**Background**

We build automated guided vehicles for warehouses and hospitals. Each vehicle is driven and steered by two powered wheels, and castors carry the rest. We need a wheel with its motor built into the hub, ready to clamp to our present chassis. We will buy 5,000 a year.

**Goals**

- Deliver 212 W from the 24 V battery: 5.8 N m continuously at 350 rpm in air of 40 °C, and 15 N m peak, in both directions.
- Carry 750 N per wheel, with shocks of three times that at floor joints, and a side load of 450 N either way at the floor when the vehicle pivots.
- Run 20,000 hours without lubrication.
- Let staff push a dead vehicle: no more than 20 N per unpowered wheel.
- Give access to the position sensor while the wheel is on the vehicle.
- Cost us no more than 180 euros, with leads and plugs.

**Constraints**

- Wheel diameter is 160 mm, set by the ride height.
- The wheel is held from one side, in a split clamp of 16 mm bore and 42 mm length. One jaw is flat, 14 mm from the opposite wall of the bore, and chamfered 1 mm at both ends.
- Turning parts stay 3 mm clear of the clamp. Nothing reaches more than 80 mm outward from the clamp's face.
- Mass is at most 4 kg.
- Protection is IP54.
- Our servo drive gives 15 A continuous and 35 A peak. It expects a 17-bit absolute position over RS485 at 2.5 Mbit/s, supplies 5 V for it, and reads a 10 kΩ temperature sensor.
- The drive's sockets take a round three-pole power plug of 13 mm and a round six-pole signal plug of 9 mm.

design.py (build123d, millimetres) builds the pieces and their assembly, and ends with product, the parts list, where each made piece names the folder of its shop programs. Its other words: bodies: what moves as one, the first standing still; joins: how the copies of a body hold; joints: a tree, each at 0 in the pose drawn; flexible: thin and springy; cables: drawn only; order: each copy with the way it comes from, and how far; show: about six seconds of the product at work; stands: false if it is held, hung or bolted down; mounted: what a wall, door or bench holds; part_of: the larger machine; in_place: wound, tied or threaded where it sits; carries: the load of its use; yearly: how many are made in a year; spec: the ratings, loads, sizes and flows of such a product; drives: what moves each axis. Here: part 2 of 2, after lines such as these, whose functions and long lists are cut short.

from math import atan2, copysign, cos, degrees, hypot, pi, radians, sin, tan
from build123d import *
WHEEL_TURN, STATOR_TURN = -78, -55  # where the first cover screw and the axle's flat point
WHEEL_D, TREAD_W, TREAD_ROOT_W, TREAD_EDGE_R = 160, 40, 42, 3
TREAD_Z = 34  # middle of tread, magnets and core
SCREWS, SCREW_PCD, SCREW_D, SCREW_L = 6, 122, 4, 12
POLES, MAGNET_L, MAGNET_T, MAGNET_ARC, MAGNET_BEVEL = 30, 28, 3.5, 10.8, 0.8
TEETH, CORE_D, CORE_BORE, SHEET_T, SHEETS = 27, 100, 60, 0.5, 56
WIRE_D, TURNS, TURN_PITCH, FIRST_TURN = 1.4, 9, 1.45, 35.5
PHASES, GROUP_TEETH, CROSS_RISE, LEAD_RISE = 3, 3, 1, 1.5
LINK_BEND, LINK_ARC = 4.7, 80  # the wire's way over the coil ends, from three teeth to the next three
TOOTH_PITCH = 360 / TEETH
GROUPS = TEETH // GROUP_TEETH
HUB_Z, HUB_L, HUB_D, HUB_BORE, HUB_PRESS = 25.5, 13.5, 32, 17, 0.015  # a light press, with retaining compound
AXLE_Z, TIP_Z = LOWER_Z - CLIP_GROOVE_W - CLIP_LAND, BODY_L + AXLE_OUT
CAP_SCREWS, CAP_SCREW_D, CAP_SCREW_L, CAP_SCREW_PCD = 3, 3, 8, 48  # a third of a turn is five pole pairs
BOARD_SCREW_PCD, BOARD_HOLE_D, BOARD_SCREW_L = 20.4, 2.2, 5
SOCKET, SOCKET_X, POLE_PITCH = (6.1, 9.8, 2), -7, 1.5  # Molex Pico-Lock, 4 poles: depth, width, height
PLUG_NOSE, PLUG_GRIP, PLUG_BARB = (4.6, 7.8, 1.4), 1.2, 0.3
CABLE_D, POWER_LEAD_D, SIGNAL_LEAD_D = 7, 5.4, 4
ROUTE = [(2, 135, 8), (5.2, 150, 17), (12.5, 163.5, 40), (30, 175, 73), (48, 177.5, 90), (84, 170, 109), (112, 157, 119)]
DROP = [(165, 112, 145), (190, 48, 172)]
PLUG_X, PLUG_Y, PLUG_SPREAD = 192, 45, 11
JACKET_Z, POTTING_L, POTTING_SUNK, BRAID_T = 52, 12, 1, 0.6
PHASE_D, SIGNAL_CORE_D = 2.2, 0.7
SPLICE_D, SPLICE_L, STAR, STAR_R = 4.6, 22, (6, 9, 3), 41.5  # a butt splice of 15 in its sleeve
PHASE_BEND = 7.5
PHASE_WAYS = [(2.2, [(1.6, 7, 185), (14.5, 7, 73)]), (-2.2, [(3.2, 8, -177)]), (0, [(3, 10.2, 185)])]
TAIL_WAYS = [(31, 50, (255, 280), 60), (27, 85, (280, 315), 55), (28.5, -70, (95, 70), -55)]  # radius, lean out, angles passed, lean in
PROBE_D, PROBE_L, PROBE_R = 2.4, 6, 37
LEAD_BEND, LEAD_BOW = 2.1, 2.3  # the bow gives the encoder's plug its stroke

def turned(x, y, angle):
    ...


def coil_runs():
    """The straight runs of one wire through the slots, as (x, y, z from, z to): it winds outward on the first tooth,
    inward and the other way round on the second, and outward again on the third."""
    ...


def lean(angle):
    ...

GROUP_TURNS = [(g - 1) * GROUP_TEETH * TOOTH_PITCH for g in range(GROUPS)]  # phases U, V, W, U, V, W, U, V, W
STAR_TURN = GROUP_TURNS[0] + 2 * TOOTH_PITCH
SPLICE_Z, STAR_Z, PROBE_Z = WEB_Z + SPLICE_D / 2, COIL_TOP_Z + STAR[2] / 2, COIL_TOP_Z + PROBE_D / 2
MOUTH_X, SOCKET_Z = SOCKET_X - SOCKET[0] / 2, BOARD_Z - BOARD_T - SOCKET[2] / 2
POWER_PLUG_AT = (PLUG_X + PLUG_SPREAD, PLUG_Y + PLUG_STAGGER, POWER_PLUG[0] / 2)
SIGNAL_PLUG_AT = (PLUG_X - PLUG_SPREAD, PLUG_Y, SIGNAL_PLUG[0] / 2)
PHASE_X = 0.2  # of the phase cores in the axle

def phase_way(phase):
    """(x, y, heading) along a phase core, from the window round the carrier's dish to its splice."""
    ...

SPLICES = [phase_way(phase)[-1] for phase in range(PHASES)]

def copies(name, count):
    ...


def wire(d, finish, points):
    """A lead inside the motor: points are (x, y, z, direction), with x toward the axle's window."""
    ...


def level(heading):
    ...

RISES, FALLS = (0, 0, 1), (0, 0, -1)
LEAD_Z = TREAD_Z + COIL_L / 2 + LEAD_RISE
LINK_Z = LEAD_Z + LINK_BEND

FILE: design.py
def coil_start(group):
    return turned(*coil_runs()[0][:2], GROUP_TURNS[group])


def coil_end(group):
    return turned(*coil_runs()[-1][:2], GROUP_TURNS[group])


def over_coils(r, angle):
    return (*turned(r, 0, angle), LINK_Z, level(angle + 97))


def leaving(group):
    """The wire rises from a group's last turn and bends over to run above the coil ends."""
    x, y = coil_end(group)
    heading = GROUP_TURNS[group] + 2 * TOOTH_PITCH + 116
    dx, dy = turned(LINK_BEND, 0, heading)
    return [(x, y, LEAD_Z, RISES), (x + dx, y + dy, LINK_Z, level(heading))]


def entering(group, heading):
    """It comes in level on that heading and drops to a group's first turn."""
    (x, y), (dx, dy) = coil_start(group), turned(LINK_BEND, 0, heading)
    return [(x - dx, y - dy, LINK_Z, level(heading)), (x, y, LEAD_Z, FALLS)]


def star_tail(group):
    side = (group - 7) * WIRE_D
    way = [over_coils(r, GROUP_TURNS[group] + angle) for r, angle in {6: [(41, 72), (39.8, 105)], 7: [(42.5, 65)], 8: []}[group]]
    return wire(WIRE_D, "copper", [*leaving(group), *way, (*turned(STAR_R + side, -STAR[1] / 2, STAR_TURN), STAR_Z, level(STAR_TURN + 90))])


def phase_tail(phase):
    """The winding's free end: from its splice up out of the dish and back round it to the first coil. With the core's bow it
    lets the splice be crimped above the stator and then laid down."""
    (x0, y0, heading), (r, lean_out, angles, lean_in) = SPLICES[phase], TAIL_WAYS[phase]
    (x1, y1), (x2, y2) = ((x0 + dx, y0 + dy) for dx, dy in (turned(reach, 0, heading) for reach in (SPLICE_L, SPLICE_L + LINK_BEND)))
    away, (x3, y3) = degrees(atan2(y2, x2)) + lean_out, coil_start(phase)
    dx, dy = turned(LINK_BEND, 0, away)
    return wire(WIRE_D, "copper", [(x1, y1, SPLICE_Z, level(heading)), (x2, y2, SPLICE_Z + LINK_BEND, RISES), (x2, y2, LEAD_Z, RISES),
                                   (x2 + dx, y2 + dy, LINK_Z, level(away)),
                                   *[(*turned(r, 0, a), LINK_Z, level(a + copysign(90, lean_in))) for a in angles],
                                   *entering(phase, degrees(atan2(y3, x3)) + lean_in)])


def phase_wire(phase, finish):
    side = PHASE_WAYS[phase][0]
    return wire(PHASE_D, finish, [(PHASE_X, side, JACKET_Z, FALLS), (PHASE_X, side, SPLICE_Z + PHASE_BEND, FALLS),
                                  *[(x, y, SPLICE_Z, level(heading)) for x, y, heading in phase_way(phase)]])


def probe_lead(side):
    y = side * (SIGNAL_CORE_D / 2 + 0.1)
    return wire(SIGNAL_CORE_D, "white plastic", [
        (2.4, y, JACKET_Z, FALLS), (2.4, y, 48.5, FALLS), (6, y, 45.3, level(0)), (12, y, 45.3, level(0)), (20, y + 3.5, 45.3, level(0)),
        (24.5, y + 3.5, 50, RISES), (29, y + 3, PROBE_Z, level(-15)), (PROBE_R, y, PROBE_Z, level(0))])


def encoder_core(pin, finish):
    """5 V, B, A and ground fall straight through the axle, run out in the holder's channel and turn round the board's notch into their plug."""
    x, y = -1.6 - SIGNAL_CORE_D * (pin in (1, 2)), (-1, -1, 1, 1)[pin] * SIGNAL_CORE_D / 2
    row, pole = (pin - 1.5) * (SIGNAL_CORE_D + 0.1), (pin - 1.5) * POLE_PITCH
    plug, back = MOUTH_X - PLUG_GRIP, SOCKET_Z + 2 * LEAD_BEND
    bow = plug - LEAD_BOW
    return wire(SIGNAL_CORE_D, finish, [
        (x, y, JACKET_Z, FALLS), (x, y, SPLICE_Z, FALLS), (0, row, HUB_Z, FALLS), (0, row, back + LEAD_BEND, FALLS),
        (-LEAD_BEND, row, back, level(180)), (plug, pole, back, level(180)), (bow, pole, back, level(180)),
        (bow - LEAD_BEND, pole, back - LEAD_BEND, FALLS), (bow, pole, SOCKET_Z, level(0)), (plug, pole, SOCKET_Z, level(0))])


def outer_lead(d, y, plug):
    arc = [["stator", [x, y, z], lean(a)] for x, z, a in ROUTE[1:] + DROP[:1]]
    (x, z, a), (plug_x, plug_y, plug_z) = DROP[1], plug
    floor = [["stator", [plug_x, along, plug_z], [0, 1, 0]] for along in sorted({PLUG_Y, plug_y})]
    return {"d": d, "finish": "#3b3e45 rubber", "through": [*arc, ["stator", [(x + plug_x) / 2, y, z], lean(a)], *floor]}


LAMINATIONS, LINERS, COILS = copies("Lamination", SHEETS), copies("Slot liner", TEETH), copies("Coil group", PHASES)
MAGNETS = copies("North magnet", POLES // 2) + copies("South magnet", POLES // 2)
WHEEL_LOAD, SIDE_LOAD = 750, 450  # newtons: square to the axle, and along it where the tread starts to slide
FROM_ABOVE, FROM_BELOW, TO_WINDOW = [0, 0, 1], [0, 0, -1], [*turned(1, 0, STATOR_TURN), 0]

product = {
    "name": "AGV wheel hub motor",
    "yearly": 5000,
    "part_of": "automated guided vehicle",
    "stands": False,
    "mounted": ["Axle-1"],
    "pieces": {
        "Tread": {"folder": "tread", "material": "rubber", "finish": "#d8383c rubber"},  # cast polyurethane, 90 Shore A
        "Shell": {"folder": "shell", "material": "aluminium A380", "finish": "#3d4145 paint", "inside": "aluminium"},
        "Cover": {"folder": "cover", "material": "aluminium A380", "finish": "#3d4145 paint"},
        "Rotor ring": {"folder": "rotor_ring", "material": "mild steel S235", "finish": "zinc steel"},
        "Encoder cap": {"folder": "encoder_cap", "material": "aluminium 6061-T6", "finish": "#3d4145 aluminium"},
        "Axle": {"folder": "axle", "material": "alloy steel 42CrMo4", "finish": "#74777d steel"},
        "Carrier": {"folder": "carrier", "material": "aluminium A380", "finish": "aluminium"},
        "Lamination": {"folder": "lamination", "material": "electrical steel M400-50A", "finish": "steel"},
        "End insulator": {"folder": "end_insulator", "material": "PA6-GF30 V0", "finish": "#e8e2cf plastic"},
        "Slot liner": {"folder": "slot_liner", "material": "PET", "finish": "white plastic", "flexible": True},
        "Coil group": {"folder": "coil_group", "material": "copper", "finish": "copper", "flexible": True},  # 7 m of soft 1.4 mm wire, bent round the teeth as it is wound
        "Magnet spacer": {"folder": "magnet_spacer", "material": "PA6-GF30", "finish": "black plastic"},
        "Encoder holder": {"folder": "encoder_holder", "material": "PA6-GF30 V0", "finish": "#e8e2cf plastic"},
        "Encoder board": {"folder": "encoder_board", "material": "FR4", "finish": "green plastic"},
        "North magnet": {"bought": "NdFeB N38SH arc magnet 28 x 10 x 3.5, north inward", "material": "neodymium", "finish": "nickel", "grams": 7.1},
        "South magnet": {"bought": "NdFeB N38SH arc magnet 28 x 10 x 3.5, south inward", "material": "neodymium", "finish": "nickel", "grams": 7.1},
        "Encoder magnet": {"bought": "MAGNET 6x2.5", "material": "neodymium", "finish": "nickel"},  # magnetised across its diameter
        "Shell bearing inner ring": {"bought": "BEARING 6002"},  # both bearings are 2RS C3, greased for life
        "Shell bearing outer ring": {"bought": "BEARING 6002"},
        "Cover bearing inner ring": {"bought": "BEARING 6003"},
        "Cover bearing outer ring": {"bought": "BEARING 6003"},
        "Wave washer": {"bought": "wave washer 17.4 x 22 x 0.3, three waves, 1.4 high", "material": "spring steel", "finish": "blackened steel", "grams": 0.3, "flexible": True},
        "Shaft seal": {"bought": "radial shaft seal DIN 3760 AS 16x24x4 NBR", "material": "rubber NBR", "finish": "#45484c rubber", "grams": 2},
        "O-ring": {"bought": "ORING 112x1.5", "material": "rubber NBR"},
        "Cap O-ring": {"bought": "ORING 39x1.5", "material": "rubber NBR"},
        "Key": {"bought": "parallel key DIN 6885 A 5x5x12", "material": "steel C45", "finish": "steel", "grams": 2.1},
        "Circlip": {"bought": "circlip DIN 471 17x1", "material": "spring steel", "finish": "blackened steel", "grams": 0.8, "flexible": True},
        "Bearing circlip": {"bought": "circlip DIN 471 15x1", "material": "spring steel", "finish": "blackened steel", "grams": 0.7, "flexible": True},
        "Bore circlip": {"bought": "circlip DIN 472 32x1.2", "material": "spring steel", "finish": "blackened steel", "grams": 2.2, "flexible": True},
        "Cover screw": {"bought": "ISO7045 M4x12", "finish": "blackened steel"},  # cover, cap, holder and set screws have a locking patch
        "Set screw": {"bought": "ISO4026 M3x4", "finish": "blackened steel"},
        "Cable ferrule": {"bought": "brass crimp ferrule 8.7 x 9 for a 7 mm cable, as strain relief", "material": "brass C260", "finish": "brass", "grams": 1.5},
        "Cap screw": {"bought": "ISO10642 M3x8", "finish": "blackened steel"},
        "Holder screw": {"bought": "ISO7045 M2x5"},
        "Board screw": {"bought": "thread-forming pan head screw for plastics 2x5, A2", "material": "stainless steel 304", "finish": "stainless steel", "grams": 0.2,
                        "threads": [{"male": True, "d": 2, "pitch": -0.8, "from": [0, 0, 0], "to": [0, 0, -BOARD_SCREW_L]}]},
        "Angle sensor": {"bought": "magnetic angle sensor MT6835 TSSOP-16, 3.3 V, 125 C", "material": "epoxy", "finish": "black plastic", "grams": 0.06},
        "Encoder socket": {"bought": "socket Molex Pico-Lock 504050-0491, 4 poles, 3 A, 105 C", "material": "PA6", "finish": "black plastic", "grams": 0.1},
        "Encoder plug": {"bought": "keyed locking plug Molex Pico-Lock 504051-0401, 4 poles, 3 A, 105 C", "material": "PA6", "finish": "white plastic", "grams": 0.1},
        "Thermistor": {"bought": "NTC thermistor 10k, 150 C, two leads", "material": "glass", "finish": "black plastic", "grams": 0.1},
        "Phase splice": {"bought": "butt splice DIN 46341 B, 1.5 mm2, 15 long, in a 22 mm shrink sleeve, 40 A peak", "material": "copper", "finish": "#d9c58a plastic", "grams": 1},
        "Star splice": {"bought": "sleeved closed-end crimp splice 3 x 1.5 mm2, 40 A peak", "material": "copper", "finish": "#d9c58a plastic", "grams": 0.8},
        "Inner sleeve": {"bought": "silicone glass-braid sleeving 7.5 mm", "material": "silicone", "finish": "#d9c58a plastic", "grams": 0.8},
        "Window sleeve": {"bought": "silicone glass-braid sleeving 8 mm, as a grommet", "material": "silicone", "finish": "#d9c58a plastic", "grams": 0.1},
        "Cable seal": {"bought": "RTV silicone sealant", "material": "silicone", "finish": "#3b3e45 rubber", "grams": 0.3},
        "Outer sleeve": {"bought": "heat-shrink sleeving 12/4, adhesive-lined", "material": "LDPE", "finish": "#44484f plastic", "grams": 0.7, "flexible": True},
        "Power plug": {"bought": "keyed round motor plug 13 mm, moulded on its lead, 3 poles, 20 A, 40 A peak", "material": "PA6", "finish": "black plastic", "grams": 7},
        "Signal plug": {"bought": "keyed round signal plug 9 mm, moulded on its lead, 6 poles, 1 A", "material": "PA6", "finish": "black plastic", "grams": 2.5},
    },
    "bodies": {
        "stator": ["Axle-1"],
        "wheel": ["Shell-1", "Tread-1", "Rotor ring-1", *MAGNETS, *copies("Magnet spacer", 2),
                  "Shell bearing outer ring-1", "Bore circlip-1", "Cover bearing outer ring-1",
                  "Cover-1", "O-ring-1", "Shaft seal-1", *copies("Cover screw", SCREWS),
                  "Encoder cap-1", "Encoder magnet-1", "Cap O-ring-1", *copies("Cap screw", CAP_SCREWS)],
    },
    "joins": [
        ["Tread-1", "Shell-1", "overmould"],
        ["Rotor ring-1", "Shell-1", "press"],
        *[[magnet, "Rotor ring-1", "glue"] for magnet in MAGNETS],
        ["Magnet spacer-1", "Rotor ring-1", "glue"],
        ["Magnet spacer-2", "Rotor ring-1", "glue"],
        ["Encoder magnet-1", "Encoder cap-1", "glue"],
        ["Shell bearing outer ring-1", "Shell-1", "press"],  # both outer rings are also bonded by retaining compound
        ["Cover bearing outer ring-1", "Cover-1", "press"],
        ["Shaft seal-1", "Cover-1", "press"],
        ["Carrier-1", "Axle-1", "press"],
        ["Circlip-1", "Axle-1", "snap"],
        ["Bearing circlip-1", "Axle-1", "snap"],
        ["Bore circlip-1", "Shell-1", "snap"],
        *[[sheet, below, "glue"] for sheet, below in zip(LAMINATIONS, ["Carrier-1", *LAMINATIONS])],  # stacked with adhesive to one core, whose whole bore is bonded
        *[[liner, "End insulator-1", "glue"] for liner in LINERS],  # dipping varnish bonds liners, coils and insulators as one
        *[[coil, LINERS[(g - 1) * GROUP_TEETH], "glue"] for g, coil in enumerate(COILS)],
        *[[splice, "Carrier-1", "glue"] for splice in copies("Phase splice", PHASES)],
        ["Star splice-1", "Coil group-1", "glue"],
        ["Thermistor-1", "Coil group-2", "glue"],
        ["Angle sensor-1", "Encoder board-1", "solder"],
        ["Encoder socket-1", "Encoder board-1", "solder"],
        ["Encoder plug-1", "Encoder socket-1", "snap"],
        ["Inner sleeve-1", "Axle-1", "glue"],
        ["Window sleeve-1", "Axle-1", "glue"],
        ["Cable seal-1", "Axle-1", "glue"],
    ],
    "joints": [{"name": "wheel", "type": "hinge", "on": "stator", "moves": "wheel", "at": [0, 0, TREAD_Z], "axis": [0, 0, 1]}],
    "drives": [{"joint": "wheel", "by": ["Coil group-1", "North magnet-1"], "rated": 5.8, "peak": 15, "speed": 2100, "brake": False}],
    # 24 V battery, through the vehicle's fused servo drive (15 A, 35 A peak; its stop circuit takes the torque off):
    #   power plug, 3 x 1.5 mm2, phase splices, one coil group each for U, V and W, star splice; 11 A, 31 A peak.
    # 5 V, 0.1 A, from the same drive: signal plug, cores 5 V, GND (with the screen), A and B, encoder plug, encoder board and its 3.3 V regulator.
    #   The board answers the drive over RS485 at 2.5 Mbit/s, in the Tamagawa format of 17-bit servo encoders.
    # Thermistor: two more cores of the signal plug, to the drive's temperature input. There is no brake and no fan.
    "cables": [
        {"d": CABLE_D, "finish": "#3b3e45 rubber", "through": [
            ["stator", [0, 0, JACKET_Z], [0, 0, 1]], ["stator", [0, 0, TIP_Z], [0, 0, 1]],
            *[["stator", [x, 0, z], lean(a)] for x, z, a in ROUTE[:2]]]},
        outer_lead(POWER_LEAD_D, -SIGNAL_LEAD_D / 2, POWER_PLUG_AT),
        outer_lead(SIGNAL_LEAD_D, POWER_LEAD_D / 2, SIGNAL_PLUG_AT),
        *[phase_wire(phase, finish) for phase, finish in enumerate(("yellow plastic", "green plastic", "blue plastic"))],
        *[phase_tail(phase) for phase in range(PHASES)],
        *[star_tail(group) for group in range(GROUPS - PHASES, GROUPS)],
        probe_lead(-1),
        probe_lead(1),
        *[encoder_core(pin, finish) for pin, finish in enumerate(("red plastic", "orange plastic", "grey plastic", "black plastic"))],
    ],
    "order": [
        {"group": "rotor", "steps": [
            {"put": ["Shell-1"]},
            {"put": ["Tread-1"], "from": FROM_BELOW, "travel": 60},  # cast and cured in place on the shell
            {"put": ["Rotor ring-1"], "from": FROM_ABOVE, "travel": 60},
            {"put": ["Shell bearing outer ring-1", "Shell bearing inner ring-1"], "from": FROM_ABOVE, "travel": 60},
            {"put": ["Bore circlip-1"], "from": FROM_ABOVE, "travel": 40},
            {"put": ["Magnet spacer-1"], "from": FROM_ABOVE, "travel": 45},
            {"put": MAGNETS, "from": FROM_ABOVE, "travel": 60},
            {"put": ["Magnet spacer-2"], "from": FROM_ABOVE, "travel": 20}]},  # while the adhesive is wet
        {"group": "core", "steps": [
            {"put": LAMINATIONS[:1]},
            *[{"put": [sheet], "from": FROM_ABOVE, "travel": 10} for sheet in LAMINATIONS[1:]],
            {"put": ["End insulator-1"], "from": FROM_ABOVE, "travel": 10},
            {"put": ["End insulator-2"], "from": FROM_BELOW, "travel": 10},
            {"put": LINERS, "from": FROM_ABOVE, "travel": 40},
            *[{"put": [coil], "in_place": "wound"} for coil in COILS],
            {"put": ["Star splice-1", "Thermistor-1"], "from": FROM_ABOVE, "travel": 10}]},  # then laced, varnished and baked
        {"group": "wound stator", "steps": [
            {"put": ["Carrier-1"]},
            {"put": ["@core"], "from": FROM_ABOVE, "travel": 40}]},
        {"group": "lid", "steps": [
            {"put": ["Cover-1"]},
            {"put": ["Cover bearing outer ring-1", "Cover bearing inner ring-1"], "from": FROM_BELOW, "travel": 20},
            {"put": ["Shaft seal-1"], "from": FROM_ABOVE, "travel": 10},
            {"put": ["O-ring-1"], "from": FROM_BELOW, "travel": 10}]},
        {"group": "cap", "steps": [
            {"put": ["Encoder cap-1"]},
            {"put": ["Encoder magnet-1"], "from": FROM_ABOVE, "travel": 10}]},
        {"put": ["Axle-1"]},
        {"put": ["Key-1", "Window sleeve-1"], "from": TO_WINDOW, "travel": 10},
        {"put": ["Cable ferrule-1"], "from": FROM_ABOVE, "travel": 70},  # on the finished, tested harness, open cores first
        {"put": ["Set screw-1"], "from": TO_WINDOW, "travel": 10},
        {"put": ["Inner sleeve-1"], "from": FROM_ABOVE, "travel": 60},
        {"put": ["Cable seal-1"], "in_place": "poured"},
        {"put": ["Outer sleeve-1"], "in_place": "threaded"},  # sleeve and plugs come on the harness
        {"put": ["Power plug-1", "Signal plug-1"], "from": [0, 1, 0], "travel": 30},
        {"put": ["@wound stator"], "from": FROM_BELOW, "travel": 45},
        {"put": ["Circlip-1"], "from": FROM_BELOW, "travel": 15},
        {"put": copies("Phase splice", PHASES), "from": FROM_ABOVE, "travel": 20},  # then the stator is tested through its plugs
        # A press holds the axle by its clamp seat. A hollow guide pin, 15 across and 40 long, stands in the tip's reamed bore with the
        # encoder's cores inside it, and runs in the 6002 before the magnets reach the core.
        {"put": ["@rotor"], "from": FROM_BELOW, "travel": 60},
        {"put": ["Wave washer-1"], "from": FROM_ABOVE, "travel": 70},  # washer and lid pass over plugs and cable
        {"put": ["@lid"], "from": FROM_ABOVE, "travel": 68},
        {"put": copies("Cover screw", SCREWS), "from": FROM_ABOVE, "travel": 20},
        {"put": ["Bearing circlip-1"], "from": FROM_BELOW, "travel": 20},
        {"put": ["Encoder holder-1"], "from": FROM_BELOW, "travel": 20},
        {"put": copies("Holder screw", 2), "from": FROM_BELOW, "travel": 20},
        {"group": "encoder", "steps": [
            {"put": ["Encoder board-1"]},
            {"put": ["Angle sensor-1"], "from": FROM_BELOW, "travel": 5},
            {"put": ["Encoder socket-1"], "from": FROM_BELOW, "travel": 5}]},
        {"put": ["@encoder"], "from": FROM_BELOW, "travel": 20},
        {"put": copies("Board screw", 2), "from": FROM_BELOW, "travel": 15},
        {"put": ["Encoder plug-1"], "path": [[*turned(-PLUG_NOSE[0] - 0.2, 0, STATOR_TURN), 0], [0, 0, -15]]},  # its contacts are clicked in first
        {"put": ["Cap O-ring-1"], "from": FROM_BELOW, "travel": 10},
        {"put": ["@cap"], "from": FROM_BELOW, "travel": 10},
        {"put": copies("Cap screw", CAP_SCREWS), "from": FROM_BELOW, "travel": 15},
        # Last, 5 A from U to V and W pulls the rotor to electrical zero, and the board stores that angle on a command over RS485.
        # Holder, board and cap go back to the same electrical angle, so the zero outlasts a change of bearings.
    ],
    # The wheel is driven both ways; on the vehicle its axle lies level in a split clamp.
    "show": [{"move": {"wheel": 180}, "seconds": 1.5}, {"move": {"wheel": 900}, "seconds": 2.5, "steady": True}, {"move": {"wheel": 0}, "seconds": 2.5}],
    "carries": [{"on": ["Tread-1"], "newtons": WHEEL_LOAD, "way": [0, 1, 0]}],
    "spec": {
        "grams": 3200,
        "volts": 24, "watts": 212, "ip": 54,
        "loads": [{"on": "Tread-1", "newtons": WHEEL_LOAD, "way": [0, 1, 0], "at": [0, -WHEEL_D / 2, TREAD_Z]},
                  {"on": "Tread-1", "newtons": SIDE_LOAD, "way": FROM_BELOW, "at": [0, -WHEEL_D / 2, TREAD_Z]},
                  {"joint": "wheel", "newton_metres": 15}],
    },
}
